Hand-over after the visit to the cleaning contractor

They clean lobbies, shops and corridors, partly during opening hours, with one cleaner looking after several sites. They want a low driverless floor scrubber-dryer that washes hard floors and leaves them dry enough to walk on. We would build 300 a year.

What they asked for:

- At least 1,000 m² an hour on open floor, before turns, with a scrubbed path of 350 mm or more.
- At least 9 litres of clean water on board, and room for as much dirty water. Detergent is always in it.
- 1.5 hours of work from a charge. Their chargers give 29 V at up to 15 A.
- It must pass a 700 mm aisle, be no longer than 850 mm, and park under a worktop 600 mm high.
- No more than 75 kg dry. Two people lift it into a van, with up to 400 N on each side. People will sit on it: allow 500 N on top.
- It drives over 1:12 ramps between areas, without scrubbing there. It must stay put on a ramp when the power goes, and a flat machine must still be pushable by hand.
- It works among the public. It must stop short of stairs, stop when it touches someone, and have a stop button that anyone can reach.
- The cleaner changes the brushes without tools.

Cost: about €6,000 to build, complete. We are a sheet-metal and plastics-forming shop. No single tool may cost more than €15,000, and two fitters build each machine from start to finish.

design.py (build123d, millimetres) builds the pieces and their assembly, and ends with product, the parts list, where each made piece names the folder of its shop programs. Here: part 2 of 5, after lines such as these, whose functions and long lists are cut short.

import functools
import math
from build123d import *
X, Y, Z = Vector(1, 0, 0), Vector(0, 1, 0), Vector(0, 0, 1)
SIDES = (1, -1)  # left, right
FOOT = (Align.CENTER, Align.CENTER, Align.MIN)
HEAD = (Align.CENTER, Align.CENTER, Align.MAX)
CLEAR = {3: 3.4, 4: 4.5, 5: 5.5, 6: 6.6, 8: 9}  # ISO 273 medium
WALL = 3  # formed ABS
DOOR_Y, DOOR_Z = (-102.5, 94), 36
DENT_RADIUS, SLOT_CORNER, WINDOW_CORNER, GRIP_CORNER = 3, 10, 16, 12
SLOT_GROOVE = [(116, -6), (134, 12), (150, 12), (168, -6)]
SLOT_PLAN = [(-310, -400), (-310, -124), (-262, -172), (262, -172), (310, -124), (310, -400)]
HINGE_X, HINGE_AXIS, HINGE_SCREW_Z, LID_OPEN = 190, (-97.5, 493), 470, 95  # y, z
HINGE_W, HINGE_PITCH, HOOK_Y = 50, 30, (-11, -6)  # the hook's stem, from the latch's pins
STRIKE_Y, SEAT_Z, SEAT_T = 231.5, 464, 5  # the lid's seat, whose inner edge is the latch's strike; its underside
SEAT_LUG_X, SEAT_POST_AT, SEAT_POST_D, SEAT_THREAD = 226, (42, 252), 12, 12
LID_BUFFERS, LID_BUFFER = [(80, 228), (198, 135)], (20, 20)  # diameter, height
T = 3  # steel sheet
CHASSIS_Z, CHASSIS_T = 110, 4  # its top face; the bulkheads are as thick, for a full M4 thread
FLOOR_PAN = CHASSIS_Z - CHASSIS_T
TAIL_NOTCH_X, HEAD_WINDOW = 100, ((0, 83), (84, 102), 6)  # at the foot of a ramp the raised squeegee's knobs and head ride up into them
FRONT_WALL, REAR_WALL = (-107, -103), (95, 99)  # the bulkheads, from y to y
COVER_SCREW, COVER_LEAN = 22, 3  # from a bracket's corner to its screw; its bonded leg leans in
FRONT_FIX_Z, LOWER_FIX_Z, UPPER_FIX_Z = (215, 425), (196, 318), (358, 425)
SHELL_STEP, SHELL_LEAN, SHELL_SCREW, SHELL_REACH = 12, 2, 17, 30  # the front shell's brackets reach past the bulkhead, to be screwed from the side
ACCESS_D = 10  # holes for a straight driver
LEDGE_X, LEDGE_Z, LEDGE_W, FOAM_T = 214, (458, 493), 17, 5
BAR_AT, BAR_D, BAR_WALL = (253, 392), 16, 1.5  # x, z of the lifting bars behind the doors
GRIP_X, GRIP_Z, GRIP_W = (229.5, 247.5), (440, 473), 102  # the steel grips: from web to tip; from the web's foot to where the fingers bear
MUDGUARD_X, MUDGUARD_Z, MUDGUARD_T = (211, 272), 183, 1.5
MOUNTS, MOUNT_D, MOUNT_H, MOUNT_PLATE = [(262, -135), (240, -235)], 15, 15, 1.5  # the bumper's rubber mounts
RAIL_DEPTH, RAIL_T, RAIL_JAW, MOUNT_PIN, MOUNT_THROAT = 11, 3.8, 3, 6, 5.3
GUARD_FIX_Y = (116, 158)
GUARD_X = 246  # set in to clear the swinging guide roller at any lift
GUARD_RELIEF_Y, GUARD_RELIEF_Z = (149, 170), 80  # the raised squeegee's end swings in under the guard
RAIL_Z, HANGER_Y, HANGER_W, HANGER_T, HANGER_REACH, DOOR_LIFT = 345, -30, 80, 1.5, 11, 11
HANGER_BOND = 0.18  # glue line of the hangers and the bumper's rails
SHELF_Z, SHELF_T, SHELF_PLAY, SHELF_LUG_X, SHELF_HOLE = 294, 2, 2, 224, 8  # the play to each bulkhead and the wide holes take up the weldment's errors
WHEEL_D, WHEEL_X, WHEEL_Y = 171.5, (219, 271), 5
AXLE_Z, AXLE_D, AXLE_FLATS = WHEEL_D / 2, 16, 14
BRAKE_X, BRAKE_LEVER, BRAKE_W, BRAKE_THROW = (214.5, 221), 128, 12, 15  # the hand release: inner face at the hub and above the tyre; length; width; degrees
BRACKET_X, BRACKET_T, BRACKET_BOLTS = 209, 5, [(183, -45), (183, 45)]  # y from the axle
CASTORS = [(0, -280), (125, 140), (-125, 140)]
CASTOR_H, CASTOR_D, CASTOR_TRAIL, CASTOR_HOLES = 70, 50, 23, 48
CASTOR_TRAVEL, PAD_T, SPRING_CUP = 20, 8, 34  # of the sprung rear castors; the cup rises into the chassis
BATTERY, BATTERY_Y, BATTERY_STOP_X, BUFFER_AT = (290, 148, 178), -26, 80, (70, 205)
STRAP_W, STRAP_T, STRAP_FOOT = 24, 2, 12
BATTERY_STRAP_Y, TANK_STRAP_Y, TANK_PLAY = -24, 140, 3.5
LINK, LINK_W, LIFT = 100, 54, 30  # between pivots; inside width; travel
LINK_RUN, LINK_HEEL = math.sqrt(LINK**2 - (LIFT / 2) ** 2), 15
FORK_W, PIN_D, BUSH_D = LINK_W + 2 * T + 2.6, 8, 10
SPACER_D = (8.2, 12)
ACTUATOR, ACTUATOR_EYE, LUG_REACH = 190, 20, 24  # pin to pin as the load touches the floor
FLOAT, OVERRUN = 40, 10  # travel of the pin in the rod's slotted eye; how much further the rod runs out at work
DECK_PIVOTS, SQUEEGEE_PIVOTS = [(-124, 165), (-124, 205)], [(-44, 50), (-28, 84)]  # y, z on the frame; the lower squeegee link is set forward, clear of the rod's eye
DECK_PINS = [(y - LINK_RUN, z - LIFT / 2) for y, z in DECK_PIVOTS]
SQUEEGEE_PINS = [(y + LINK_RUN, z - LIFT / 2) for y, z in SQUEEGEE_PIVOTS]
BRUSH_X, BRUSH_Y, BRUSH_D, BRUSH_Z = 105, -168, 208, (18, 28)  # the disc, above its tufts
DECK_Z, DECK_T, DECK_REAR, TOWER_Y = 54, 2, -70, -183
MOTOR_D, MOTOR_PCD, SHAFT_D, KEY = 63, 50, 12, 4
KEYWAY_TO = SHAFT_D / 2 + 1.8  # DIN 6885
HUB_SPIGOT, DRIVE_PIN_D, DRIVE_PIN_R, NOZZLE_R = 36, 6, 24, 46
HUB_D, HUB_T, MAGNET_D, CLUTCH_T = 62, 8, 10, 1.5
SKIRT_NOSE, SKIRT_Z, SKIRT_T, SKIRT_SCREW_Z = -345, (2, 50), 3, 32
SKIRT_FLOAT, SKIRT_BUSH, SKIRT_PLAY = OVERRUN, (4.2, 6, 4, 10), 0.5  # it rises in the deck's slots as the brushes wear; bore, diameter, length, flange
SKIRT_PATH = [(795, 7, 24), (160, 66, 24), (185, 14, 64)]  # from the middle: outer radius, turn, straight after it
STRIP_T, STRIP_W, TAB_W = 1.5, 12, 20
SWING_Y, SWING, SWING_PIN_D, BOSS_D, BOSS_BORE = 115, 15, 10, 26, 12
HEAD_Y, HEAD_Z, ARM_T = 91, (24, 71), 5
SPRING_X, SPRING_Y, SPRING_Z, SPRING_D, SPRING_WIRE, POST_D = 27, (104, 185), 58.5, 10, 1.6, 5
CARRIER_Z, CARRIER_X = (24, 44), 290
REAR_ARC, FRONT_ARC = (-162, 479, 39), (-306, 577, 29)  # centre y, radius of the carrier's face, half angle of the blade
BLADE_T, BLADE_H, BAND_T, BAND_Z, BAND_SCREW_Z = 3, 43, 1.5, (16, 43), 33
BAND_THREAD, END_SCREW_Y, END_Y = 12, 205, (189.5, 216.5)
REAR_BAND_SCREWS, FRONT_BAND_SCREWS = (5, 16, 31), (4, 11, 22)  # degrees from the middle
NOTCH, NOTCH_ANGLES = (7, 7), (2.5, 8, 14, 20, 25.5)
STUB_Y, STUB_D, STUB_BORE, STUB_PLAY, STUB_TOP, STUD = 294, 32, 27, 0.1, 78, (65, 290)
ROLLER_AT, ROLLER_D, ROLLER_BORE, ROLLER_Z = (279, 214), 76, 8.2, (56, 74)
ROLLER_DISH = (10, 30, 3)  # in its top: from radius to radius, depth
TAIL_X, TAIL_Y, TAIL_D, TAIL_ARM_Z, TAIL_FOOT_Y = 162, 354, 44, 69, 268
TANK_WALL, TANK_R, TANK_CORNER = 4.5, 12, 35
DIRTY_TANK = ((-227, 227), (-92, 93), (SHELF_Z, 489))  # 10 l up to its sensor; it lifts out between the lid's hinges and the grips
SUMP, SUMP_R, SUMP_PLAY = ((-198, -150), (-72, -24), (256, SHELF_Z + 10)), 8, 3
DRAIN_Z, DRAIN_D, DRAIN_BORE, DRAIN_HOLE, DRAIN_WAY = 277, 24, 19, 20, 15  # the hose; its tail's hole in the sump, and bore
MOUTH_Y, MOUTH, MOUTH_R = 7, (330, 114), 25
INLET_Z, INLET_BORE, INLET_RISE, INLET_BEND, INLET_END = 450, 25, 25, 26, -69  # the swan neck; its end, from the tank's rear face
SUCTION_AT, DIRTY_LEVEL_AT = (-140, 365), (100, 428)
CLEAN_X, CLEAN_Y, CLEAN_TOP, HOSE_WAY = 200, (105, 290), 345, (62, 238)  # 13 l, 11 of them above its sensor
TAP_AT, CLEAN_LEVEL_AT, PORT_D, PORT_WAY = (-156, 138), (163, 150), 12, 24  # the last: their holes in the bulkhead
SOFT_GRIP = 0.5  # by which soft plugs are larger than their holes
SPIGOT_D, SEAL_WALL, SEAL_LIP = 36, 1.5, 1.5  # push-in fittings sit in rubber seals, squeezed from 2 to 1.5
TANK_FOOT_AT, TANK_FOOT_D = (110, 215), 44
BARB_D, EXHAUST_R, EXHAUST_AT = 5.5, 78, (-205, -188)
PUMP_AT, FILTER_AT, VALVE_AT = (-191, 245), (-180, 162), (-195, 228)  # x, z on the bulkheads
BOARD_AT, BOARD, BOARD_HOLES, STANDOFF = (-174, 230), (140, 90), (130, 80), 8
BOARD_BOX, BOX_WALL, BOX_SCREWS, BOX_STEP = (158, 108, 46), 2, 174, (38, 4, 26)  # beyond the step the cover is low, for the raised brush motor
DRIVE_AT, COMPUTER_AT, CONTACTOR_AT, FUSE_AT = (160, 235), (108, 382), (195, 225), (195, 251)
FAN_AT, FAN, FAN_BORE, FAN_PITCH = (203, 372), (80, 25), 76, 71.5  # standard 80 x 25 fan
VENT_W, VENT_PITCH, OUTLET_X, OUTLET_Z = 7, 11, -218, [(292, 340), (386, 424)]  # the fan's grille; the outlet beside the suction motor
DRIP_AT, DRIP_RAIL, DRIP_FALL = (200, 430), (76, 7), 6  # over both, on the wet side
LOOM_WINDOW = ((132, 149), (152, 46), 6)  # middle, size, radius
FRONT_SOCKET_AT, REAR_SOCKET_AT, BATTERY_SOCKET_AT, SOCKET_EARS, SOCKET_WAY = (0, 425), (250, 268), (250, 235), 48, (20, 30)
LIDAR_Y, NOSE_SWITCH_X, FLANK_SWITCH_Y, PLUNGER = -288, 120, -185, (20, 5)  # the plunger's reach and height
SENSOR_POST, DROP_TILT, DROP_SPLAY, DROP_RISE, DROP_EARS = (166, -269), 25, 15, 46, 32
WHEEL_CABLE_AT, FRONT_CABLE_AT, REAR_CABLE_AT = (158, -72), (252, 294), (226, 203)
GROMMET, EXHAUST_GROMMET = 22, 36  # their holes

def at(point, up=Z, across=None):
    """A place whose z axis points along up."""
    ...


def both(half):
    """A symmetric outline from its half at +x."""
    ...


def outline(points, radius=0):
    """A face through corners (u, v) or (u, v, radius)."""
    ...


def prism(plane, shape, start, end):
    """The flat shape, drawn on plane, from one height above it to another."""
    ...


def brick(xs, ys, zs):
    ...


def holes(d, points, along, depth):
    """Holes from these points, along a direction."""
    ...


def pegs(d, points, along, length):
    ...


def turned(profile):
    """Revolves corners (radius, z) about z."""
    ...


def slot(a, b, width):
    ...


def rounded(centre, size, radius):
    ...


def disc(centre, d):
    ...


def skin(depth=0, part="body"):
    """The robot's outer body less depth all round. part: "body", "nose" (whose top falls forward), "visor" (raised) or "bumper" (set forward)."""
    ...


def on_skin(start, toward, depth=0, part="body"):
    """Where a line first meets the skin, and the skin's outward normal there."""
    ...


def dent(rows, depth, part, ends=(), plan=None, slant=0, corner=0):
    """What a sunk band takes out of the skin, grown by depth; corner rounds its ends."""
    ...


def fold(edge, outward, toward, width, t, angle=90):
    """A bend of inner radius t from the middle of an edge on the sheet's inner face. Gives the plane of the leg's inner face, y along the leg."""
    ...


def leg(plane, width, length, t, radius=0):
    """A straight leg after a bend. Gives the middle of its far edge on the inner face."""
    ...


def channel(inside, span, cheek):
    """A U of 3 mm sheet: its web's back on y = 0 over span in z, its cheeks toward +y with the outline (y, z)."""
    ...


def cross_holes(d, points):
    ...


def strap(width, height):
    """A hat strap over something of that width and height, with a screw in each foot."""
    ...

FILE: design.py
def bracket_place(toward, start, seat, part, lean):
    """Stands a bracket on a frame face (whose normal is seat), as near to the cover as its glue line allows."""
    toward, start, seat = Vector(toward), Vector(start), Vector(seat)
    point, normal = on_skin(start + seat * 15, toward, WALL, part)
    out = (normal - seat * normal.dot(seat)).normalized()
    plane = Plane(point - seat * 15, x_dir=out, z_dir=out.cross(-seat))
    corners = [plane.from_local_coords((-d * math.tan(math.radians(lean)), -d, w)) for d in (6, 24) for w in (-12, 12)]
    room = min((on_skin(c + out * 50, -out, WALL, part)[0] - c).dot(out) for c in corners)
    return Location(plane) * Pos(X=room - 0.02)


@functools.cache
def cover_brackets(cover):
    y, seat, part, heights, lean = {
        "Front shell": (FRONT_WALL[0], -Y, "nose", FRONT_FIX_Z, SHELL_LEAN),
        "Lower rear body": (REAR_WALL[1], Y, "body", LOWER_FIX_Z, COVER_LEAN),
        "Upper rear body": (REAR_WALL[1], Y, "body", UPPER_FIX_Z, COVER_LEAN),
    }[cover]
    return [bracket_place(X * -s, (s * 500, y, z), seat, part, lean) for s in SIDES for z in heights]


def rear_brackets():
    return cover_brackets("Lower rear body") + cover_brackets("Upper rear body")


def guard_brackets():
    return [at((s * (GUARD_X - WALL), y, FLOOR_PAN), Y * -s, X * s) for s in SIDES for y in GUARD_FIX_Y]


def floor_brackets():
    """Those of the wheel guards, then the two that stop the battery."""
    return guard_brackets() + [at((s * BATTERY_STOP_X, BATTERY_Y + BATTERY[1] / 2, CHASSIS_Z), X, -Y) for s in SIDES]


def bracket_screws(places):
    """Where the head of each bracket's screw bears, on the far side of the frame's sheet."""
    return [place * at((-COVER_SCREW, CHASSIS_T, 0), Y) for place in places]


def make_visor_ledge():
    """It carries the visor's rear edge on a foam strip, so that water from the lid's seam stays behind the bulkhead."""
    t, y, (low, high) = STRAP_T, FRONT_WALL[0], LEDGE_Z
    with BuildPart() as p:
        add(brick((-LEDGE_X, LEDGE_X), (y - t, y), (low, high - 2 * t)))
        leg(fold((0, y - t, high - 2 * t), Z, -Y, 2 * LEDGE_X, t), 2 * LEDGE_X, LEDGE_W - 2 * t, t, 3)
        holes(CLEAR[4], [(x, y, z) for x, z in HINGE_SCREWS], -Y, t)
    return p.part


def foam_strip(length, width):
    with BuildPart() as p:
        Box(length, width, FOAM_T, align=FOOT)
    return p.part


def make_ledge_seal():
    return foam_strip(2 * LEDGE_X - 6, 12)


def make_strap_pad():
    return foam_strip(2 * CLEAN_X - 60, 20)


def snap_slot(x, y):
    """A seat for a mount's pin, open to the rear through a throat, and a slit that frees its inner jaw."""
    r, throat = MOUNT_PIN / 2 + 0.1, MOUNT_THROAT / 2
    way = outline([(x + u, y + v) for u, v in both([(throat, 0), (throat, 2.5), (r + 1, 8), (r + 1, 30)])])
    return [disc((x, y), 2 * r), way, slot((x - r + 1, y), (x - r + 1, y - 13), 1.5)]


@functools.cache
def make_left_bumper_rail():
    """Bonded inside the bumper. It snaps over the pins of two rubber mounts, so that the bumper pulls off forward by hand and lays the brushes open."""
    (rear_x, rear_y), (front_x, front_y) = MOUNTS
    jaw, shelf = MOUNT_PIN / 2 + RAIL_JAW, CHASSIS_Z + MOUNT_H
    plan = outline([(300, rear_y + 8), (rear_x - jaw, rear_y + 8), (rear_x - jaw, front_y + 8), (front_x - jaw, front_y + 8), (front_x - jaw, front_y - 22), (300, front_y - 22)])
    with BuildPart() as p:
        add((prism(Plane.XY, plan, CHASSIS_Z + 2, shelf + RAIL_T) & skin(WALL + HANGER_BOND, "bumper")) - dent(SLOT_GROOVE, WALL + HANGER_BOND, "bumper", plan=SLOT_PLAN, corner=SLOT_CORNER))
        add(brick((200, 310), (-280, -110), (CHASSIS_Z, shelf)) & skin(RAIL_DEPTH, "bumper"), mode=Mode.SUBTRACT)
        for mount in MOUNTS:
            for shape in snap_slot(*mount):
                add(prism(Plane.XY, shape, shelf, shelf + RAIL_T + 1), mode=Mode.SUBTRACT)
    return p.part


def make_right_bumper_rail():
    with BuildPart() as p:
        add(make_left_bumper_rail().mirror(Plane.YZ))
    return p.part


def make_mount_foot():
    with BuildPart() as p:
        turned([(0, -10), (1.5, -10), (2, -9.5), (2, 0), (MOUNT_D / 2 - 0.3, 0), (MOUNT_D / 2 - 0.3, MOUNT_PLATE), (0, MOUNT_PLATE)])
    return p.part


def make_mount_rubber():
    with BuildPart() as p:
        pegs(MOUNT_D, [(0, 0, MOUNT_PLATE)], Z, MOUNT_H - 2 * MOUNT_PLATE)
        holes(6.24, [(0, 0, MOUNT_H)], -Z, 5)
    return p.part


def make_mount_top():
    with BuildPart() as p:
        pegs(MOUNT_D - 0.6, [(0, 0, MOUNT_H)], -Z, MOUNT_PLATE)
        pegs(6.2, [(0, 0, MOUNT_H)], -Z, 5)
        holes(4, [(0, 0, MOUNT_H)], -Z, 4)
    return p.part


def make_mount_screw():
    with BuildPart() as p:
        turned([(0, -3.5), (2, -3.5), (2, 0), (MOUNT_PIN / 2, 0), (MOUNT_PIN / 2, 4), (5, 4), (5, 7), (0, 7)])
        socket(3, 7, 2)
    return p.part


@functools.cache
def bump_places():
    """Two switches in the nose and one in each flank, each square to what it feels and 0.5 short of it."""
    z, places = CHASSIS_Z + PLUNGER[1], []
    for s in SIDES:
        for point, normal in (on_skin((s * NOSE_SWITCH_X, -500, z), Y, WALL, "bumper"), on_skin((s * 500, FLANK_SWITCH_Y, z), X * -s, RAIL_DEPTH, "bumper")):
            out = Vector(normal.X, normal.Y).normalized()
            places.append(at(point - out * (PLUNGER[0] + 0.5) - Z * PLUNGER[1], Z, Z.cross(out)))
    return places


def drop_seat():
    """Where the drop sensor sits on its post; z is its line of sight."""
    view = (-Y).rotate(Axis.X, DROP_TILT)
    return at((Z + view) * (2 * CHASSIS_T) + view.cross(X) * DROP_RISE, view, X)


def make_sensor_post():
    t, width = CHASSIS_T, DROP_EARS + 12
    with BuildPart() as p:
        extrude(outline([(-width / 2, 0, 0), (width / 2, 0, 0), (width / 2, 22, 4), (-width / 2, 22, 4)]), t)
        leg(fold((0, 0, t), -Y, Z, width, t, 90 - DROP_TILT), width, DROP_RISE + 8, t, 4)
        holes(4, [(drop_seat() * Pos(*ear)).position for ear in ears((0, 0), DROP_EARS)], -drop_seat().z_axis.direction, t)
    return p.part


def make_mudguard():
    """With the bulkheads and the door it closes the wheel's well; the brake's release lever stands through a slot."""
    t, (inner, outer), length = MUDGUARD_T, MUDGUARD_X, REAR_WALL[0] - FRONT_WALL[1]
    with BuildPart() as p:
        add(brick((inner, inner + t), (-length / 2, length / 2), (CHASSIS_Z, MUDGUARD_Z - 2 * t)))
        leg(fold((inner + t, 0, MUDGUARD_Z - 2 * t), Z, X, length, t), length, outer - inner - 2 * t, t)
        add(prism(Plane.XY, rounded((BRAKE_X[1] + T / 2, 0), (2 * T, 52), 2), MUDGUARD_Z - t, MUDGUARD_Z), mode=Mode.SUBTRACT)
    return p.part


def make_grip():
    """Welded between the bulkheads. Its flange roofs the door's recess, so that the robot is lifted by its frame, whether the door is locked or not."""
    (inner, tip), (low, high), length = GRIP_X, GRIP_Z, REAR_WALL[0] - FRONT_WALL[1]
    with BuildPart() as p:
        add(brick((inner, inner + T), (-length / 2, length / 2), (low, high - T)))
        leg(fold((inner + T, 0, high - T), Z, X, GRIP_W, T), GRIP_W, tip - inner - 2 * T, T, 5)
    return p.part


def make_drip_rail():
    with BuildPart() as p:
        extrude(rounded((0, DRIP_RAIL[1] / 2), DRIP_RAIL, 0), T)
    return p.part


def make_lifting_bar():
    """With the doors off, these take a whole hand or a sling."""
    return sleeve(BAR_D - 2 * BAR_WALL, BAR_D, REAR_WALL[0] - FRONT_WALL[1])


def make_wheel_guard():
    with BuildPart() as p:
        extrude(outline([(REAR_WALL[1], FLOOR_PAN - 0.5, 0), (REAR_WALL[1], DOOR_Z, 3), (134, DOOR_Z, 8), *[(y, GUARD_RELIEF_Z, 6) for y in GUARD_RELIEF_Y], (182, FLOOR_PAN - 0.5, 0)]), WALL)
    return p.part


def make_door_hanger():
    """A hook bonded to the door: its back on x = 0, its seat on z = 0, its tongue inside the rail."""
    t, lean = HANGER_T, 2.5
    heel = 2 * t * math.tan(math.radians(90 + lean) / 2)
    with BuildPart() as p:
        add(brick((t - HANGER_REACH, -heel), (-HANGER_W / 2, HANGER_W / 2), (0, t)))
        leg(fold((-heel, 0, t), X, Z, HANGER_W, t, 90 + lean), HANGER_W, 16, t, 3)
        leg(fold((t - HANGER_REACH, 0, 0), -X, -Z, HANGER_W, t), HANGER_W, 8, t, 3)
    return p.part


@functools.cache
def hanger_x(z):
    """How far out a hanger's back stands, for a rail whose top is at z."""
    return min(on_skin((500, HANGER_Y + w * HANGER_W / 2, z + h), -X, WALL)[0].X + h * math.tan(math.radians(2.5)) for w in SIDES for h in (3, 19)) - HANGER_BOND


def rail_edge(z):
    """The inner edge of a door rail, rear to front, with the notch for the hanger's tongue."""
    seat, (y0, y1) = hanger_x(z) - HANGER_REACH + HANGER_T, (HANGER_Y - HANGER_W / 2 - 0.5, HANGER_Y + HANGER_W / 2 + 0.5)
    return [(seat - 2, y1, 0), (seat, y1, 0), (seat, y0, 0), (seat - 2, y0, 0)]


def make_door_rail():
    out, notch = hanger_x(RAIL_Z) - 0.6, rail_edge(RAIL_Z)
    with BuildPart() as p:
        extrude(outline([(250, FRONT_WALL[1]), (out - 6, FRONT_WALL[1]), (out, -70), (out, 10), (out - 8, REAR_WALL[0]), (250, REAR_WALL[0]), (250, 58), (notch[0][0], 46), *notch, (250, -85)]), T, dir=-Z)
    return p.part


def seat_screws():
    """Those in the two lugs, then those in the two posts."""
    return both([(SEAT_LUG_X, REAR_WALL[0] + SHELL_SCREW)]) + both([SEAT_POST_AT])


def make_lid_seat():
    """A horseshoe that takes the weight of someone who sits on the lid into the frame. The latch hooks under its inner edge, and it leaves the filler free."""
    front, outer = REAR_WALL[1] + 2, SEAT_LUG_X + 12
    half = [(52, STRIKE_Y, 5), (66, 218, 8), (88, 218, 8), (104, 235, 10), (138, 235, 20), (184, 172, 20), (184, front, 4), (outer, front, 4), (outer, 172, 40), (160, 268, 40)]
    with BuildPart() as p:
        add(prism(Plane.XY, outline(both(half)), SEAT_Z, SEAT_Z + SEAT_T))
        for d, places in ((CLEAR[6], seat_screws()), (6, both(LID_BUFFERS))):
            holes(d, [(x, y, SEAT_Z) for x, y in places], Z, SEAT_T)
    return p.part


def make_seat_post():
    length = SEAT_Z - CHASSIS_Z
    with BuildPart() as p:
        Cylinder(SEAT_POST_D / 2, length, align=FOOT)
        for z, way in ((0, Z), (length, -Z)):
            holes(5, [(0, 0, z)], way, SEAT_THREAD)
    return p.part


def make_buffer_stud():
    with BuildPart() as p:
        turned([(0, -18), (2.4, -18), (3, -17.4), (3, 0), (LID_BUFFER[0] / 2 - 1, 0), (LID_BUFFER[0] / 2 - 1, 1.5), (0, 1.5)])
    return p.part


def make_lid_buffer():
    """It is screwed up until it touches the shut lid, and locked by its nut."""
    r, height = LID_BUFFER[0] / 2, LID_BUFFER[1]
    with BuildPart() as p:
        turned([(0, 1.5), (r - 1, 1.5), (r - 1, 0), (r, 0), (r - 1.6, height, 1.2), (0, height)])
    return p.part


# ---------------------------------------------------------------- frame
def ears(centre, pitch):
    """The two screw places of a unit, side by side on a bulkhead."""
    return [(centre[0] + s * pitch / 2, centre[1]) for s in SIDES]


def corners(centre, size):
    return [(centre[0] + u * size[0] / 2, centre[1] + v * size[1] / 2) for u in SIDES for v in SIDES]


def circle(centre, pcd, count, start=45):
    return [(centre[0] + pcd / 2 * math.cos(math.radians(start + 360 * k / count)), centre[1] + pcd / 2 * math.sin(math.radians(start + 360 * k / count))) for k in range(count)]


FRONT_UNIT_SCREWS = [*corners(DRIVE_AT, (140, 60)), *corners(COMPUTER_AT, (80, 130)), *circle(SUCTION_AT, 144, 4), *ears(FRONT_SOCKET_AT, SOCKET_EARS), *ears(BOARD_AT, BOX_SCREWS)]
MIDDLE_FRONT_SCREWS = [*ears(CONTACTOR_AT, 58), *ears(VALVE_AT, 44), *circle(BATTERY_SOCKET_AT, SOCKET_EARS, 2, 90)]
MIDDLE_REAR_SCREWS = [*ears(FUSE_AT, 70), *ears(PUMP_AT, 58), *ears(FILTER_AT, 44)]
REAR_SOCKET_SCREWS, FAN_SCREWS = circle(REAR_SOCKET_AT, SOCKET_EARS, 2, 90), corners(FAN_AT, (FAN_PITCH, FAN_PITCH))
HINGE_SCREWS = [p for s in SIDES for p in ears((s * HINGE_X, HINGE_SCREW_Z), HINGE_PITCH)]
WHEEL_SCREWS = [(s * x, WHEEL_Y + y) for s in SIDES for x, y in BRACKET_BOLTS]
LIDAR_SCREWS = ears((0, LIDAR_Y), 92)
BATTERY_SCREWS = ears((0, BATTERY_STRAP_Y), BATTERY[0] + 2 * (STRAP_T + STRAP_FOOT))
TANK_SCREWS = ears((0, TANK_STRAP_Y), 2 * (CLEAN_X + TANK_PLAY + STRAP_T + STRAP_FOOT))


def switch_screws():
    return [tuple((place * Pos(*ear)).position)[:2] for place in bump_places() for ear in ears((0, 0), 30)]


def make_chassis():
    out = hanger_x(CHASSIS_Z) - 0.6
    half = [(0, -349, 0), (120, -344.5, 200), (207, -311, 90), (254, -249, 120), (276, -167.5, 200), (280, -106, 0), (out, -70, 0), (out, 10, 0), (282, 100, 20), (256, 172, 60), (206, 258, 80), (120, 300, 20), (TAIL_NOTCH_X, 300, 8), (TAIL_NOTCH_X, 264, 20)]
    (inner, outer), (front, rear) = (BRACKET_X - BRACKET_T - 6, WHEEL_X[1] + 3), (WHEEL_Y - 90, REAR_WALL[0])
    well = [(inner, front, 4), (outer, front, 4), *rail_edge(CHASSIS_Z)[::-1], (outer, rear, 4), (inner, rear, 4)]
    windows = [rounded((0, -209), (84, 66), 8), rounded(*HEAD_WINDOW), disc(EXHAUST_AT, EXHAUST_GROMMET)]
    for s in SIDES:
        windows += [outline([(s * x, y, r) for x, y, r in well]), slot((s * BRUSH_X, BRUSH_Y), (s * BRUSH_X, BRUSH_Y - 22), MOTOR_D + 13), rounded((s * 88, -30), (70, 90), 15), disc((s * TANK_FOOT_AT[0], TANK_FOOT_AT[1]), TANK_FOOT_D), disc((s * WHEEL_CABLE_AT[0], WHEEL_CABLE_AT[1]), GROMMET), disc((s * CASTORS[1][0], CASTORS[1][1]), SPRING_CUP + 2)]
    with BuildPart() as p:
        add(prism(Plane.XY, outline(both(half)), FLOOR_PAN, CHASSIS_Z))
        add([prism(Plane.XY, w, FLOOR_PAN, CHASSIS_Z) for w in windows], mode=Mode.SUBTRACT)
        for d, places in ((CLEAR[8], WHEEL_SCREWS), (CLEAR[5], both([SEAT_POST_AT])), (CLEAR[4], both(MOUNTS)), (4, BATTERY_SCREWS + TANK_SCREWS + LIDAR_SCREWS + switch_screws())):
            holes(d, [(x, y, CHASSIS_Z) for x, y in places], -Z, CHASSIS_T)
        holes(CLEAR[5], [(s.position.X, s.position.Y, CHASSIS_Z) for s in bracket_screws(floor_brackets())], -Z, CHASSIS_T)
    return p.part


def bulkhead(span, half, windows, drilled):
    add(prism(Plane.XZ, outline(both(half)), -span[1], -span[0]))
    add([prism(Plane.XZ, w, -span[1], -span[0]) for w in windows], mode=Mode.SUBTRACT)
    for d, places in drilled:
        holes(d, [(x, span[0], z) for x, z in places], Y, CHASSIS_T)


def fixing_holes(places):
    return [(s.position.X, s.position.Z) for s in bracket_screws(places)]


def vents():
    """The fan draws air from the left door's louvres through a grille; it leaves past the suction motor to the right door's, and through the lidar slot."""
    (x, z), across = FAN_AT, [VENT_PITCH * k for k in range(-3, 4)]
    spans = [(x + u, z - reach, z + reach) for u in across for reach in [math.sqrt((FAN_BORE / 2) ** 2 - u**2)]]
    spans += [(OUTLET_X + u, low, high) for u in across[2:5] for low, high in OUTLET_Z]
    return [slot((u, low + VENT_W / 2), (u, high - VENT_W / 2), VENT_W) for u, low, high in spans]


def make_front_bulkhead():
    """The wall between the wet side and the electronics; looms and tubes pass low down, through trimmed windows."""
    half = [(272, CHASSIS_Z, 0), (278, 150, 50), (276, 240, 200), (271, RAIL_Z, 200), (267, 402, 50), (257, 448, 30), (234, 482, 15)]
    windows = [disc(SUCTION_AT, SPIGOT_D + 2 * SEAL_WALL), *[rounded(middle, *LOOM_WINDOW[1:]) for middle in both(LOOM_WINDOW[:1])], disc(FRONT_CABLE_AT, GROMMET), *vents()]
    with BuildPart() as p:
        bulkhead(FRONT_WALL, half, windows, [
            (3, corners(BOARD_AT, BOARD_HOLES)),
            (4, FRONT_UNIT_SCREWS + MIDDLE_FRONT_SCREWS + FAN_SCREWS),
            (CLEAR[4], HINGE_SCREWS),
            (ACCESS_D, MIDDLE_REAR_SCREWS[:-2] + fixing_holes(rear_brackets())),  # the filter's screws are reached through the window
        ])
        add([brick((-SHELL_STEP - STRAP_T - 0.3, 10), (-1, CHASSIS_T + 1), (-14, 14)).moved(place) for place in cover_brackets("Front shell")], mode=Mode.SUBTRACT)
    return p.part


def make_rear_bulkhead():
    half = [(272, CHASSIS_Z, 0), (276, 150, 50), (274, 240, 200), (269, RAIL_Z, 200), (266, 402, 50), (255, 450, 30), (243, GRIP_Z[1], 5), (210, GRIP_Z[1], 5), (195, 318, 20)]
    windows = [*[rounded((s * 92, 205), (90, 140), 15) for s in SIDES], disc(TAP_AT, PORT_WAY), disc(CLEAN_LEVEL_AT, PORT_WAY), disc(REAR_CABLE_AT, GROMMET), rounded(REAR_SOCKET_AT, SOCKET_WAY, 2)]
    with BuildPart() as p:
        bulkhead(REAR_WALL, half, windows, [
            (4, MIDDLE_REAR_SCREWS + REAR_SOCKET_SCREWS),
            (CLEAR[5], fixing_holes(rear_brackets())),
            (ACCESS_D, MIDDLE_FRONT_SCREWS),
        ])
    return p.part


def shelf_screws():
    return [(s * SHELF_LUG_X, y) for y in (FRONT_WALL[0] + SHELL_SCREW, REAR_WALL[1] - SHELL_SCREW) for s in SIDES]


def make_tank_shelf():
    """It roofs the battery and the fuses, and lies on four lugs; with its screws out, it slides out under a door rail. The tank stands between its stops, with the sump in its notch."""
    t, y0, y1 = SHELF_T, FRONT_WALL[1] + SHELF_PLAY, REAR_WALL[0] - SHELF_PLAY
    side, ear, flange = DIRTY_TANK[0][1], SHELF_LUG_X + 12, SHELF_LUG_X - 15
    half = [(flange + 3, y0 + 2 * t, 0), (flange + 3, y0, 1), (ear, y0, 3), (ear, y0 + 22, 3), (side, y0 + 31, 3), (side, y1 - 31, 3), (ear, y1 - 22, 3), (ear, y1, 3), (flange + 3, y1, 1), (flange + 3, y1 - 2 * t, 0)]
    (_, inner), (front, rear), _ = SUMP
    notch = outline([(-ear - 1, front - SUMP_PLAY, 0), (inner + 9, front - SUMP_PLAY, 10), (inner + 9, rear + SUMP_PLAY, 10), (-ear - 1, rear + SUMP_PLAY, 0)])
    with BuildPart() as p:
        add(prism(Plane.XY, outline(both(half)), SHELF_Z - t, SHELF_Z))
        leg(fold((0, y0 + 2 * t, SHELF_Z), -Y, Z, 2 * flange, t), 2 * flange, 16, t, 3)
        leg(fold((0, y1 - 2 * t, SHELF_Z - t), Y, -Z, 2 * flange, t), 2 * flange, 14, t, 3)
        for s in SIDES:
            leg(fold((s * side, 22, SHELF_Z), X * s, Z, 60, t), 60, 16, t, 3)
        holes(SHELF_HOLE, [(x, y, SHELF_Z) for x, y in shelf_screws()], -Z, t)
        add(prism(Plane.XY, notch, SHELF_Z - t, SHELF_Z), mode=Mode.SUBTRACT)
    return p.part


def make_wheel_bracket():
    """A drop-out whose slot takes the flats of the hub motor's axle."""
    t, half = BRACKET_T, AXLE_FLATS / 2 + 0.1
    heel = BRACKET_X - 2 * t
    with BuildPart() as p:
        add(prism(Plane.XY, outline([(heel, -60, 0), (heel, 60, 0), (171, 60, 5), (171, -60, 5)]), CHASSIS_Z, CHASSIS_Z + t))
        fold((heel, 0, CHASSIS_Z), X, -Z, 120, t)
        add(prism(Plane.YZ, outline([(-60, CHASSIS_Z - t, 0), (-60, 62, 10), (60, 62, 10), (60, CHASSIS_Z - t, 0)]), BRACKET_X - t, BRACKET_X))
        drop_out = (disc((0, AXLE_Z), AXLE_D) + rounded((0, AXLE_Z - 20), (20, 40), 0)) & rounded((0, AXLE_Z), (2 * half, 80), 0)
        add(prism(Plane.YZ, drop_out, BRACKET_X - t, BRACKET_X), mode=Mode.SUBTRACT)
        holes(CLEAR[8], [(x, y, CHASSIS_Z) for x, y in BRACKET_BOLTS], Z, t)
    return p.part


def make_castor_stool():
    height = FLOOR_PAN - CASTOR_H
    with BuildPart() as p:
        channel(76, (-30, 30), [(2 * T, -30), (height, -30), (height, 30), (2 * T, 30)])
        holes(CLEAR[6], [(x, 0, z) for x, z in corners((0, 0), (CASTOR_HOLES, CASTOR_HOLES))], Y, T)
    return p.part


def make_castor_pad():
    with BuildPart() as p:
        extrude(rounded((0, 0), (70, 70), 5), PAD_T)
        holes(6, [(x, y, 0) for x, y in corners((0, 0), (CASTOR_HOLES, CASTOR_HOLES))], Z, PAD_T)
        holes(SPRING_CUP + 2, [(0, 0)], Z, PAD_T)
    return p.part


def make_battery_strap():
    with BuildPart() as p:
        strap(BATTERY[0], BATTERY[2])
    return p.part


def make_tank_strap():
    with BuildPart() as p:
        strap(2 * (CLEAN_X + TANK_PLAY), CLEAN_TOP + TANK_PLAY - CHASSIS_Z)
    return p.part


# ---------------------------------------------------------------- lifts
def make_link():
    r = LINK_HEEL - 2 * T
    with BuildPart() as p:
        channel(LINK_W, (25, LINK - 25), [(2 * T, -r, r - 0.5), (2 * T + 2 * r, -r, r - 0.5), (2 * T + 2 * r, LINK + r, r - 0.5), (2 * T, LINK + r, r - 0.5)])
        cross_holes(BUSH_D, [(LINK_HEEL, 0), (LINK_HEEL, LINK)])
    return p.part


def make_deck_fork():
    reach, (low, high) = FRONT_WALL[0] - DECK_PIVOTS[0][0], (z for y, z in DECK_PIVOTS)
    with BuildPart() as p:
        channel(FORK_W, (low - 14, high + 14), [(2 * T, low - 14, 0), (reach + 12, low - 14, 8), (reach + 12, high + 14, 8), (2 * T, high + 14, 0)])
        cross_holes(PIN_D, [(reach, low), (reach, high)])
    return p.part


def make_squeegee_fork():
    """Its origin lies over the upper pivot."""
    pivots = [(FLOOR_PAN - z, y - SQUEEGEE_PIVOTS[1][0]) for y, z in SQUEEGEE_PIVOTS]
    depth, (front, rear) = pivots[0][0] + 12, (pivots[0][1] - 14, 14)
    with BuildPart() as p:
        channel(FORK_W, (front, rear), [(2 * T, front, 0), (depth, front, 10), (depth, rear, 10), (2 * T, rear, 0)])
        cross_holes(PIN_D, pivots)
    return p.part


def make_deck_tower():
    reach, (low, high) = TOWER_Y - DECK_PINS[0][0], (z for y, z in DECK_PINS)
    with BuildPart() as p:
        channel(FORK_W, (DECK_Z, 120), [(2 * T, DECK_Z, 0), (32, DECK_Z, 0), (32, 108, 20), (reach + 12, 135, 20), (reach + 12, high + 12, 10), (reach - 12, high + 12, 10), (reach - 12, 160, 20), (2 * T, 120, 0)])
        cross_holes(PIN_D, [(reach, low), (reach, high)])
    return p.part

def make_squeegee_head():
    """The moving end of the squeegee's links; its two lugs take the swing pin. Local +y is forward."""
    ((toe, low), (reach, high)), pin = ((HEAD_Y - y, z) for y, z in SQUEEGEE_PINS), HEAD_Y - SWING_Y
    span = (HEAD_Z[0] + 2 * T + 3, HEAD_Z[1] - 2 * T - 3)
    with BuildPart() as p:
        channel(FORK_W, span, [(2 * T, span[0], 0), (12, low - 11, 3), (toe + 11, low - 11, 9), (toe + 11, low + 8, 9), (reach + 11, high + 11, 9), (reach - 11, high + 11, 9), (2 * T, span[1], 0)])
        add(brick((-22, 22), (0, T), (span[0] - 3, span[1] + 3)))
        fold((0, 0, span[0] - 3), -Z, -Y, 44, T)
        fold((0, 0, span[1] + 3), Z, -Y, 44, T)
        add(prism(Plane.XY, outline(both([(22, -T, 0), (22, pin - 13, 14)])), HEAD_Z[0], HEAD_Z[0] + T))
        add(prism(Plane.XY, outline(both([(22, -T, 0), (35, -7, 3), (35, -22, 5), (14, pin - 13, 10)])), HEAD_Z[1] - T, HEAD_Z[1]))
        cross_holes(PIN_D, [(toe, low), (reach, high)])
        holes(SWING_PIN_D, [(0, pin, HEAD_Z[0])], Z, HEAD_Z[1] - HEAD_Z[0])
        holes(3, [(s * SPRING_X, HEAD_Y - SPRING_Y[0], HEAD_Z[1]) for s in SIDES], -Z, T)
    return p.part


def make_actuator_lug():
    with BuildPart() as p:
        extrude(outline([(0, -14, 0), (LUG_REACH + 11, -10, 8), (LUG_REACH + 11, 10, 8), (0, 14, 0)]), T / 2, both=True)
        holes(PIN_D, [(LUG_REACH, 0, -T)], Z, 2 * T)
    return p.part


CENTRE_HOLE = 1.6  # deep, in the tips of the long pins
E_CLIPS = {6: (12, 0.7), 8: (16, 1)}  # DIN 6799 by groove: outside, thickness
PINS = {"link": (PIN_D, FORK_W + 2 * T + 0.4, 6), "lug": (PIN_D, ACTUATOR_EYE + 1 + 2 * T + 0.4, 6), "swing": (SWING_PIN_D, HEAD_Z[1] - HEAD_Z[0] + 0.4, 8)}  # bore, grip, groove


def pin_profile(kind):
    """Radius and z from the tip to the head; the head bears on z = 0."""
    d, grip, groove = PINS[kind]
    r, end = d / 2 - 0.03, grip + E_CLIPS[groove][1] + 0.05
    return [(r - 0.6, -end - 2.5), (r, -end - 1.9), (r, -end), (groove / 2, -end), (groove / 2, -grip), (r, -grip), (r, 0), (d / 2 + 2, 0), (d / 2 + 2, 2.5)]


def pin(kind):
    profile = pin_profile(kind)
    with BuildPart() as p:
        turned([(0, profile[0][1]), *profile, (0, profile[-1][1])])
        if kind != "lug":
            with Locations((0, 0, profile[0][1])):
                Cone(CENTRE_HOLE * math.tan(math.radians(30)), 0, CENTRE_HOLE, align=FOOT, mode=Mode.SUBTRACT)
    return p.part


def make_link_pin():
    return pin("link")


def make_lug_pin():
    return pin("lug")


def make_swing_pin():
    return pin("swing")


SPACER = (LINK_W - 3 - ACTUATOR_EYE) / 2 - 0.25


def make_spacer():
    return sleeve(*SPACER_D, SPACER)


def make_actuator_case():
    """The origin is the rear pin, which lies along x; the rod points to -z."""
    with BuildPart() as p:
        add(prism(Plane.YZ, slot((0, 0), (0, -20), 18), -ACTUATOR_EYE / 2, ACTUATOR_EYE / 2))
        add(prism(Plane.XY, slot((0, 0), (34, 0), 36), -50, -22))
        pegs(28, [(0, 0, -50)], -Z, 58)
        pegs(32, [(34, 0, -50)], -Z, 62)
        holes(18.2, [(0, 0, -40)], -Z, 70)
        cross_holes(PIN_D + 0.1, [(0, 0)])
    return p.part


def make_actuator_rod():
    """It only pulls: on the floor its load floats in the slotted eye, and presses with its own weight."""
    with BuildPart() as p:
        pegs(18, [(0, 0, FLOAT)], Z, 118 - FLOAT)
        add(prism(Plane.YZ, slot((0, 0), (0, FLOAT), 19), -ACTUATOR_EYE / 2, ACTUATOR_EYE / 2))
        add(prism(Plane.YZ, slot((0, 0), (0, FLOAT), PIN_D + 0.1), -ACTUATOR_EYE, ACTUATOR_EYE), mode=Mode.SUBTRACT)
    return p.part


# ---------------------------------------------------------------- brush deck
def skirt_run(inward):
    """The skirt's line, so far inside its outer face, from the middle to the left end: each arc's start, middle and end, then the end of the straight and its outward normal."""
    point, angle, steps = Vector(0, SKIRT_NOSE + inward), 0, []
    normal = lambda a: Vector(math.sin(math.radians(a)), -math.cos(math.radians(a)))
    for radius, turn, straight in SKIRT_PATH:
        centre = point - normal(angle) * (radius - inward)
        middle, end = (centre + normal(angle + turn * f) * (radius - inward) for f in (0.5, 1))
        angle += turn
        steps.append((point, middle, end, end + normal(angle + 90) * straight, normal(angle)))
        point = steps[-1][3]
    return steps


def skirt_edges(inward):
    return [edge for start, middle, end, far, _ in skirt_run(inward) for edge in (Edge.make_three_point_arc(start, middle, end), Edge.make_line(end, far))]


def skirt_tabs(inward):
    """The middle of each clamping tab, with its outward normal."""
    return [(Vector(s * p.X, p.Y), Vector(s * n.X, n.Y)) for s in SIDES for _, _, end, far, n in skirt_run(inward) for p in [(end + far) / 2]]


def skirt_band(inward, t, zs):
    outer, inner = skirt_edges(inward), skirt_edges(inward + t)
    half = Face(Wire([*outer, *inner, Edge.make_line(outer[0] @ 0, inner[0] @ 0), Edge.make_line(outer[-1] @ 1, inner[-1] @ 1)]))
    add([prism(Plane.XY, face, *zs) for face in (half, half.mirror(Plane.YZ))])
    for point, normal in skirt_tabs(inward):
        holes(CLEAR[4], [point + Z * SKIRT_SCREW_Z], -normal, t)


def make_skirt():
    with BuildPart() as p:
        skirt_band(0, SKIRT_T, SKIRT_Z)
    return p.part


def make_skirt_strip():
    with BuildPart() as p:
        skirt_band(-STRIP_T, STRIP_T, (SKIRT_SCREW_Z - STRIP_W / 2, SKIRT_SCREW_Z + STRIP_W / 2))
    return p.part


def make_deck_plate():
    """The skirt hangs on bushes in the slots of its tabs, and meets the floor with only its own weight."""
    t, inward = DECK_T, SKIRT_T + 1 + SKIRT_PLAY + 2 * DECK_T
    rim = skirt_edges(inward)
    end = rim[-1] @ 1
    half = Face(Wire([*rim, *Wire.make_polygon([end, (205, end.Y), (175, DECK_REAR), (60, DECK_REAR), (40, -110), (0, -110), rim[0] @ 0], close=False).edges()]))
    with BuildPart() as p:
        add([prism(Plane.XY, face, DECK_Z - t, DECK_Z) for face in (half, half.mirror(Plane.YZ))])
        for point, normal in skirt_tabs(inward):
            leg(fold(point + Z * (DECK_Z - t), normal, -Z, TAB_W, t), TAB_W, DECK_Z - 2 * t - SKIRT_SCREW_Z + 9, t, 3)
            way = slot((0, SKIRT_PLAY / 2), (0, SKIRT_FLOAT - SKIRT_PLAY / 2), SKIRT_BUSH[1] + SKIRT_PLAY)
            add(prism(Plane(point + Z * SKIRT_SCREW_Z, x_dir=Z.cross(normal), z_dir=normal), way, 0, 3 * t), mode=Mode.SUBTRACT)
        add(prism(Plane.XY, slot(CASTORS[0], (0, -400), 108), 0, DECK_Z), mode=Mode.SUBTRACT)
        for s in SIDES:
            centre = (s * BRUSH_X, BRUSH_Y)
            for d, places in ((28.2, [centre]), (CLEAR[5], circle(centre, MOTOR_PCD, 4)), (9, [(centre[0], BRUSH_Y - NOZZLE_R)])):
                holes(d, [(x, y, DECK_Z) for x, y in places], -Z, t)
    return p.part


def make_brush_motor():
    with BuildPart() as p:
        turned([(8.05, -DECK_T), (14, -DECK_T), (14, 0), (MOTOR_D / 2, 0), (MOTOR_D / 2, 52), (29, 52), (29, 146, 4), (0, 146), (0, 20), (8.05, 20)])
        holes(5, [(x, y, 0) for x, y in circle((0, 0), MOTOR_PCD, 4)], Z, 12)
    return p.part


HUB_Z, KEY_Z = (BRUSH_Z[0] + 3, 48), (27, 43)


def key_block(grow=0):
    return brick((SHAFT_D / 2 - 2.5, SHAFT_D / 2 + 1.5), (-KEY / 2 - grow, KEY / 2 + grow), KEY_Z)


def make_brush_shaft():
    with BuildPart() as p:
        turned([(0, HUB_Z[0] + 0.7), (SHAFT_D / 2 - 0.6, HUB_Z[0] + 0.7), (SHAFT_D / 2 - 0.015, HUB_Z[0] + 1.3), (SHAFT_D / 2 - 0.015, HUB_Z[1]), (8, HUB_Z[1]), (8, DECK_Z + 19.9), (0, DECK_Z + 19.9)])
        add(key_block(), mode=Mode.SUBTRACT)
        holes(6, [(0, 0, HUB_Z[0])], Z, 16)
    return p.part


def make_key():
    with BuildPart() as p:
        add(key_block(-0.02))
    return p.part


HUB_PROFILE = [(HUB_SPIGOT / 2 - 3, HUB_Z[0]), (HUB_SPIGOT / 2, HUB_Z[0] + 3), (HUB_SPIGOT / 2, BRUSH_Z[1]), (HUB_D / 2, BRUSH_Z[1]), (HUB_D / 2, BRUSH_Z[1] + HUB_T), (12, BRUSH_Z[1] + HUB_T), (12, HUB_Z[1])]


def make_brush_hub():
    """Two pins drive the brush and two magnets hold it; a push on its rim drops it, and it slides out under the raised skirt."""
    with BuildPart() as p:
        turned([(SHAFT_D / 2, HUB_Z[0]), *HUB_PROFILE, (SHAFT_D / 2, HUB_Z[1])])
        add(brick((0, KEYWAY_TO), (-KEY / 2, KEY / 2), HUB_Z), mode=Mode.SUBTRACT)
        holes(DRIVE_PIN_D, [(0, s * DRIVE_PIN_R, BRUSH_Z[1]) for s in SIDES], Z, HUB_T)
        holes(MAGNET_D + 0.2, [(s * DRIVE_PIN_R, 0, BRUSH_Z[1]) for s in SIDES], Z, HUB_T)
    return p.part


def make_brush():
    low, high = BRUSH_Z
    with BuildPart() as p:
        turned([(58, 0), (BRUSH_D / 2, 0), (BRUSH_D / 2 - 5, low), (60, low)])
        with PolarLocations(80, 18):
            Box(60, 6, low, align=FOOT, mode=Mode.SUBTRACT)
        turned([(HUB_SPIGOT / 2 + 0.2, low), (BRUSH_D / 2 - 3, low), (BRUSH_D / 2 - 3, high - 4), (58, high), (53, high), (55, high - 5), (38, high - 5), (37, high),
                (HUB_D / 2, high), (HUB_D / 2 + CLUTCH_T, high - CLUTCH_T), (HUB_SPIGOT / 2 + 0.2, high - CLUTCH_T)])  # with a trough for the water
        holes(DRIVE_PIN_D + 0.6, [(0, s * DRIVE_PIN_R, low) for s in SIDES], Z, high - low)
        holes(11, [(x, y, low) for x, y in circle((0, 0), 2 * NOZZLE_R, 8)], Z, high - low)
    return p.part


def make_brush_plate():
    """It is moulded into the brush by its bevelled edge."""
    bore = HUB_SPIGOT / 2 + 0.2
    with BuildPart() as p:
        turned([(bore, 0), (HUB_D / 2 + CLUTCH_T, 0), (HUB_D / 2, CLUTCH_T), (bore, CLUTCH_T)])
        holes(DRIVE_PIN_D + 0.6, [(0, s * DRIVE_PIN_R) for s in SIDES], Z, CLUTCH_T)
    return p.part


def make_brush_retainer():
    """It keeps the hub on the shaft; the brush passes over it."""
    return sleeve(CLEAR[6], HUB_SPIGOT - 8, T)


def make_nozzle():
    with BuildPart() as p:
        turned([(2, -6), (4.2, -6), (4.5 + SOFT_GRIP / 2, -4), (4.5 + SOFT_GRIP / 2, 0), (7, 0), (7, 5), (BARB_D / 2, 5), (BARB_D / 2, 18), (2, 18)])
    return p.part


# ---------------------------------------------------------------- squeegee
def radial(arc, angle, offset=0, z=0):
    """A point on a blade's arc, offset rearward from the carrier's face, and the rearward direction there."""
    out = Vector(math.sin(math.radians(angle)), math.cos(math.radians(angle)))
    return Vector(0, arc[0], z) + out * (arc[1] + offset), out


def band_screws(arc, angles, offset):
    return [radial(arc, s * a, offset, BAND_SCREW_Z) for s in SIDES for a in angles]


def tail_screws():
    return [(s * TAIL_X + d, TAIL_FOOT_Y) for s in SIDES for d in (-7, 7)]


def carrier_threads():
    return [(8, ears((0, STUD[1]), 2 * STUD[0])), (6, ears((0, ROLLER_AT[1]), 2 * ROLLER_AT[0])), (5, tail_screws())]


def end_screws():
    return [(Vector(s * CARRIER_X, END_SCREW_Y, BAND_SCREW_Z), X * s) for s in SIDES]


def band_threads():
    return [(point, -out) for point, out in end_screws()] + [(point, out * way) for arc, angles, way in ((REAR_ARC, REAR_BAND_SCREWS, -1), (FRONT_ARC, FRONT_BAND_SCREWS, 1)) for point, out in band_screws(arc, angles, 0)]


def make_carrier():
    with BuildPart() as p:
        with BuildSketch(Plane.XY.offset(CARRIER_Z[0])):
            with Locations((0, REAR_ARC[0])):
                Circle(REAR_ARC[1])
            with Locations((0, FRONT_ARC[0])):
                Circle(FRONT_ARC[1], mode=Mode.SUBTRACT)
            with Locations((0, 250)):
                Rectangle(2 * CARRIER_X, 200, mode=Mode.INTERSECT)
        extrude(amount=CARRIER_Z[1] - CARRIER_Z[0])
        for d, places in [(STUB_D, [(0, STUB_Y)]), *carrier_threads()]:
            holes(d, [(x, y, CARRIER_Z[0]) for x, y in places], Z, CARRIER_Z[1] - CARRIER_Z[0])
        for point, inward in band_threads():
            holes(5, [point - inward], inward, BAND_THREAD + 1)
    return p.part


# arc, screws, offset of the front face from the carrier's, thickness, heights, half angle
BLADES = {
    "rear blade": (REAR_ARC, REAR_BAND_SCREWS, 0, BLADE_T, (0, BLADE_H), REAR_ARC[2]),
    "rear band": (REAR_ARC, REAR_BAND_SCREWS, BLADE_T, BAND_T, BAND_Z, REAR_ARC[2] - 2),
    "front blade": (FRONT_ARC, FRONT_BAND_SCREWS, -BLADE_T, BLADE_T, (0, BLADE_H), FRONT_ARC[2] + 1),
    "front band": (FRONT_ARC, FRONT_BAND_SCREWS, -BLADE_T - BAND_T, BAND_T, BAND_Z, FRONT_ARC[2] + 1),
}


def curved_strip(name):
    arc, screws, offset, t, zs, half = BLADES[name]
    point, out = radial(arc, half, offset)
    section = Face(Wire.make_polygon([point + Z * zs[0], point + out * t + Z * zs[0], point + out * t + Z * zs[1], point + Z * zs[1]]))
    revolve(section, Axis((0, arc[0], 0), Z), 2 * half)
    for point, out in band_screws(arc, screws, offset - 1):
        holes(CLEAR[5], [point], out, t + 2)


def make_rear_blade():
    with BuildPart() as p:
        curved_strip("rear blade")
    return p.part


def make_rear_band():
    with BuildPart() as p:
        curved_strip("rear band")
    return p.part


def make_front_blade():
    with BuildPart() as p:
        curved_strip("front blade")
        with Locations(*[at(point, Z, out) for s in SIDES for a in NOTCH_ANGLES for point, out in [radial(FRONT_ARC, s * a)]]):
            Box(4 * BLADE_T, *NOTCH, align=FOOT, mode=Mode.SUBTRACT)
    return p.part


def make_front_band():
    with BuildPart() as p:
        curved_strip("front band")
    return p.part


def make_blade_end():
    """It shuts the end of the suction channel but for a notch."""
    with BuildPart() as p:
        extrude(rounded((sum(END_Y) / 2, BLADE_H / 2), (END_Y[1] - END_Y[0], BLADE_H), 0), BLADE_T)
        add(prism(Plane.XY, rounded((END_SCREW_Y, 0), (NOTCH[0], 2 * NOTCH[1]), 0), 0, BLADE_T), mode=Mode.SUBTRACT)
        holes(CLEAR[5], [(END_SCREW_Y, BAND_SCREW_Z, 0)], Z, BLADE_T)
    return p.part


def make_squeegee_arm():
    """Its shoulders meet the head's web, close to the cheeks, at the ends of the swing; the open slots let the tool pull free."""
    swing = math.radians(SWING)
    shoulder = SWING_Y - (SWING_Y - HEAD_Y - 27 * math.sin(swing)) / math.cos(swing)
    half = [(10, shoulder - 2, 0), (27, shoulder, 0), (27, 135, 30), (36, 176, 10), (36, 196, 10), (24, 216, 20), (24, 238, 20), (86, 264, 10), (86, 304, 5), (23, 304, 4), (23, 270, 18)]
    with BuildPart() as p:
        add(prism(Plane.XY, outline(both(half)), CARRIER_Z[1], CARRIER_Z[1] + ARM_T))
        add([prism(Plane.XY, slot((s * STUD[0], STUD[1]), (s * STUD[0], 320), 8.5), 0, 60) for s in SIDES], mode=Mode.SUBTRACT)
        holes(BOSS_D + 0.2, [(0, SWING_Y, CARRIER_Z[1])], Z, ARM_T)
        holes(3, [(s * SPRING_X, SPRING_Y[1], CARRIER_Z[1]) for s in SIDES], Z, ARM_T)
    return p.part


BOSS_Z = (HEAD_Z[0] + T + 1.3, HEAD_Z[1] - T - 1.3)


def make_swing_boss():
    return sleeve(BOSS_BORE, BOSS_D, BOSS_Z[1] - BOSS_Z[0], 0.5)


def make_spring_post():
    with BuildPart() as p:
        turned([(0, -4), (1.5, -4), (1.5, 0), (POST_D / 2, 0), (POST_D / 2, 14.6), (4, 14.6), (4, 16), (0, 16)])
    return p.part


SPRING_FITTED = SPRING_Y[1] - SPRING_Y[0] - POST_D


def make_centring_spring():
    return sleeve(SPRING_D - 2 * SPRING_WIRE, SPRING_D, SPRING_FITTED)


def make_suction_stub():
    return sleeve(STUB_BORE, STUB_D - STUB_PLAY, STUB_TOP - CARRIER_Z[0], 0.5)


ROLLER_PROFILE = [(10, CARRIER_Z[1] + 0.3), (10, ROLLER_Z[0]), (ROLLER_D / 2 - 2, ROLLER_Z[0]), (ROLLER_D / 2, ROLLER_Z[0] + 2), (ROLLER_D / 2, ROLLER_Z[1] - 2), (ROLLER_D / 2 - 2, ROLLER_Z[1] - 0.2)]


def make_guide_roller():
    with BuildPart() as p:
        turned([(ROLLER_BORE / 2, ROLLER_PROFILE[0][1]), *ROLLER_PROFILE, (ROLLER_BORE / 2, ROLLER_PROFILE[-1][1])])
        hub, rim, depth = ROLLER_DISH
        add(sleeve(2 * hub, 2 * rim, depth).moved(Pos(Z=ROLLER_PROFILE[-1][1] - depth)), mode=Mode.SUBTRACT)
    return p.part


def make_roller_screw():
    with BuildPart() as p:
        turned([(0, -11), (3, -11), (3, 0), (3.99, 0), (3.99, 30), (6.5, 30), (6.5, 35.5), (0, 35.5)])
        socket(4, 35.5, 3.3)
    return p.part


def make_tail_arm():
    top = CARRIER_Z[1]
    with BuildPart() as p:
        add(prism(Plane.XY, outline([(-15, 296, 0), (-15, TAIL_FOOT_Y - 9, 4), (15, TAIL_FOOT_Y - 9, 4), (15, 296, 0)]), top, top + T))
        end = leg(fold((0, 296, top + T), Y, Z, 30, T), 30, TAIL_ARM_Z - top - 4 * T, T)
        shelf = fold(end + Y * T, Z, Y, 30, T)
        leg(shelf, 30, TAIL_Y + 14 - shelf.origin.Y, T, 10)
        holes(CLEAR[5], [(x - TAIL_X, y, top) for x, y in tail_screws()[:2]], Z, T)
        holes(8.5, [(0, TAIL_Y, TAIL_ARM_Z)], -Z, T)
    return p.part


def make_tail_fork():
    with BuildPart() as p:
        add(prism(Plane.YZ, outline([(-11, 52, 0), (-7, 15, 6), (7, 15, 6), (11, 52, 0)]), -10, 10))
        add(brick((-7.5, 7.5), (-20, 20), (0, 49)), mode=Mode.SUBTRACT)
        pegs(6, [(-12, 0, TAIL_D / 2)], X, 24)
        pegs(8, [(0, 0, 52)], Z, 66)
    return p.part


def small_wheel(d, width, bore):
    with BuildPart() as p:
        turned([(bore / 2, -width / 2), (d / 2, -width / 2, 3), (d / 2, width / 2, 3), (bore / 2, width / 2)])
    return p.part


def make_tail_wheel():
    with BuildPart() as p:
        add(small_wheel(TAIL_D, 14, 6.1))
        add([sleeve(12, TAIL_D - 12, 1.5).moved(Pos(Z=z)) for z in (-7, 5.5)], mode=Mode.SUBTRACT)
    return p.part


def make_hand_knob():
    with BuildPart() as p:
        with BuildSketch(Plane.XY.offset(13)):
            Circle(20)
            with PolarLocations(23, 7):
                Circle(6.5, mode=Mode.SUBTRACT)
        extrude(amount=12)
        Cylinder(9, 13, align=FOOT)
        Cylinder(4, 20, align=HEAD)
    return p.part


# ---------------------------------------------------------------- wheels
def make_hub_stator():
    """The origin is on the axis, at the drop-out's outer face. The brake lies inboard of the windings."""
    with BuildPart() as p:
        Cylinder(AXLE_D / 2, 24, align=HEAD)
        Box(AXLE_FLATS, 30, 60, mode=Mode.INTERSECT)
        turned([(0, 0), (15, 0), (15, WHEEL_X[0] - BRACKET_X - 0.3), (10, WHEEL_X[0] - BRACKET_X - 0.3), (10, 15), (44, 15), (44, 28), (54, 28), (54, 55), (0, 55)])
    return p.part


def make_brake_lever():
    """The brake's hand release, with a detent at each end. Pushed forward, it frees the wheel and its switch locks the drive out. The origin is the stator's; +x points out."""
    (hub, top), tyre, half = (x - BRACKET_X for x in BRAKE_X), WHEEL_D / 2 + 1, BRAKE_W / 2
    side = outline([(hub, 0), (hub + T, 0), (hub + T, tyre - 3), (top + T, tyre + 5), (top + T, BRAKE_LEVER), (top, BRAKE_LEVER), (top, tyre + 6.5), (hub, tyre - 1.5)])
    with BuildPart() as p:
        add(prism(Plane.XZ, side, -half, half))
        pegs(42, [(hub, 0, 0)], X, T)
        holes(30.1, [(hub, 0, 0)], X, T)
    return p.part


def make_hub_rotor():
    r, (a, b) = WHEEL_D / 2, (x - BRACKET_X for x in WHEEL_X)
    with BuildPart() as p:
        turned([(10.05, a), (60, a), (62, a + 3), (66, a + 3), (68, a), (r, a, 8), (r, b, 8), (68, b), (66, b - 5), (62, b - 5), (58, b - 2), (24, b - 2), (22, b), (0, b), (0, 55.2), (54.5, 55.2), (54.5, 27.8), (44.5, 27.8), (44.5, 14.8), (10.05, 14.8)])
        pegs(7, [(x, y, b - 2) for x, y in circle((0, 0), 100, 8)], Z, 2)
    return p.part


def make_castor_plate():
    with BuildPart() as p:
        add(prism(Plane.XY, rounded((0, 0), (60, 60), 5), -2, 0))
        turned([(0, -2), (20, -2), (20, -10), (6, -10), (6, -14), (0, -14)])
        holes(6.2, [(x, y, 0) for x, y in corners((0, 0), (CASTOR_HOLES, CASTOR_HOLES))], -Z, 2)
    return p.part


def make_castor_housing():
    """The fixed part of a sprung castor; z is from the floor."""
    top, low, cup = FLOOR_PAN - PAD_T, 62 + CASTOR_TRAVEL, 66.5 + 2 * CASTOR_TRAVEL
    with BuildPart() as p:
        add(prism(Plane.XY, rounded((0, 0), (60, 60), 5), top - 2, top))
        pegs(SPRING_CUP, [(0, 0, low)], Z, cup + 2 - low)
        holes(28.4, [(0, 0, low + 2)], Z, cup - low - 2)
        holes(20.2, [(0, 0, low)], Z, 2)
        holes(6.2, [(x, y, top) for x, y in corners((0, 0), (CASTOR_HOLES, CASTOR_HOLES))], -Z, 2)
    return p.part


def make_castor_stem():
    head = 64 + CASTOR_TRAVEL
    with BuildPart() as p:
        turned([(0, 56), (6, 56), (6, 60), (20, 60), (20, 62), (10, 62), (10, head), (14, head), (14, head + 2.5), (0, head + 2.5)])
    return p.part


def make_castor_fork():
    axle = CASTOR_D / 2 - CASTOR_H
    with BuildPart() as p:
        turned([(6.05, -10.05), (20, -10.05), (20, -14), (6.05, -14)])
        for side in SIDES:
            add(prism(Plane.YZ, outline([(-13, -14, 0), (CASTOR_TRAIL - 7, axle - 7, 5), (CASTOR_TRAIL + 9, axle - 7, 6), (13, -14, 0)]), side * 12.5, side * 14.5))
        pegs(6, [(-16, CASTOR_TRAIL, axle)], X, 32)
    return p.part


def make_castor_wheel():
    with BuildPart() as p:
        add(small_wheel(CASTOR_D, 20, 6.1))
        add(sleeve(6.1, 12, 24.6).moved(Pos(Z=-12.3)))
    return p.part


# ---------------------------------------------------------------- tanks
def dirty_tank_body(depth):
    """Its floor drains into a sump that hangs through the shelf."""
    with BuildPart() as p:
        add(brick(*[(low + depth, high - depth) for low, high in DIRTY_TANK]))
        fillet(p.edges().filter_by(Axis.Z), TANK_CORNER - depth)
        fillet(p.edges().group_by(Axis.Z)[0] + p.edges().group_by(Axis.Z)[-1], TANK_R - depth)
        sump = brick(*[(low + depth, high - depth) for low, high in SUMP])
        add(sump.fillet(SUMP_R - depth, sump.edges() - sump.edges().group_by(Axis.Z)[-1]))
        floor = p.faces().filter_by(Plane.XY).sort_by(Axis.Z)[1]
        fillet(floor.inner_wires()[0].edges(), 1 + depth)
    return p.part


def dirty_tank_ports():
    """Diameter, place on the outer wall and inward direction."""
    y0, y1 = DIRTY_TANK[1]
    return [(STUB_D + 2 * SEAL_WALL, (0, y1, INLET_Z), -Y), (SPIGOT_D + 2 * SEAL_WALL, (SUCTION_AT[0], y0, SUCTION_AT[1]), Y), (DRAIN_HOLE, (SUMP[0][0], sum(SUMP[1]) / 2, DRAIN_Z), X), (PORT_D + 2 * SEAL_WALL, (DIRTY_LEVEL_AT[0], y1, DIRTY_LEVEL_AT[1]), -Y)]


def mouth(grow=0):
    return rounded((0, MOUTH_Y), (MOUTH[0] + 2 * grow, MOUTH[1] + 2 * grow), MOUTH_R + grow)


def make_recovery_tank():
    top = DIRTY_TANK[2][1]
    with BuildPart() as p:
        add(dirty_tank_body(0))
        add(dirty_tank_body(TANK_WALL), mode=Mode.SUBTRACT)
        add(prism(Plane.XY, mouth(), top - 2 * TANK_WALL, top), mode=Mode.SUBTRACT)
        for d, point, inward in dirty_tank_ports():
            holes(d, [point], inward, TANK_WALL + 1)
    return p.part
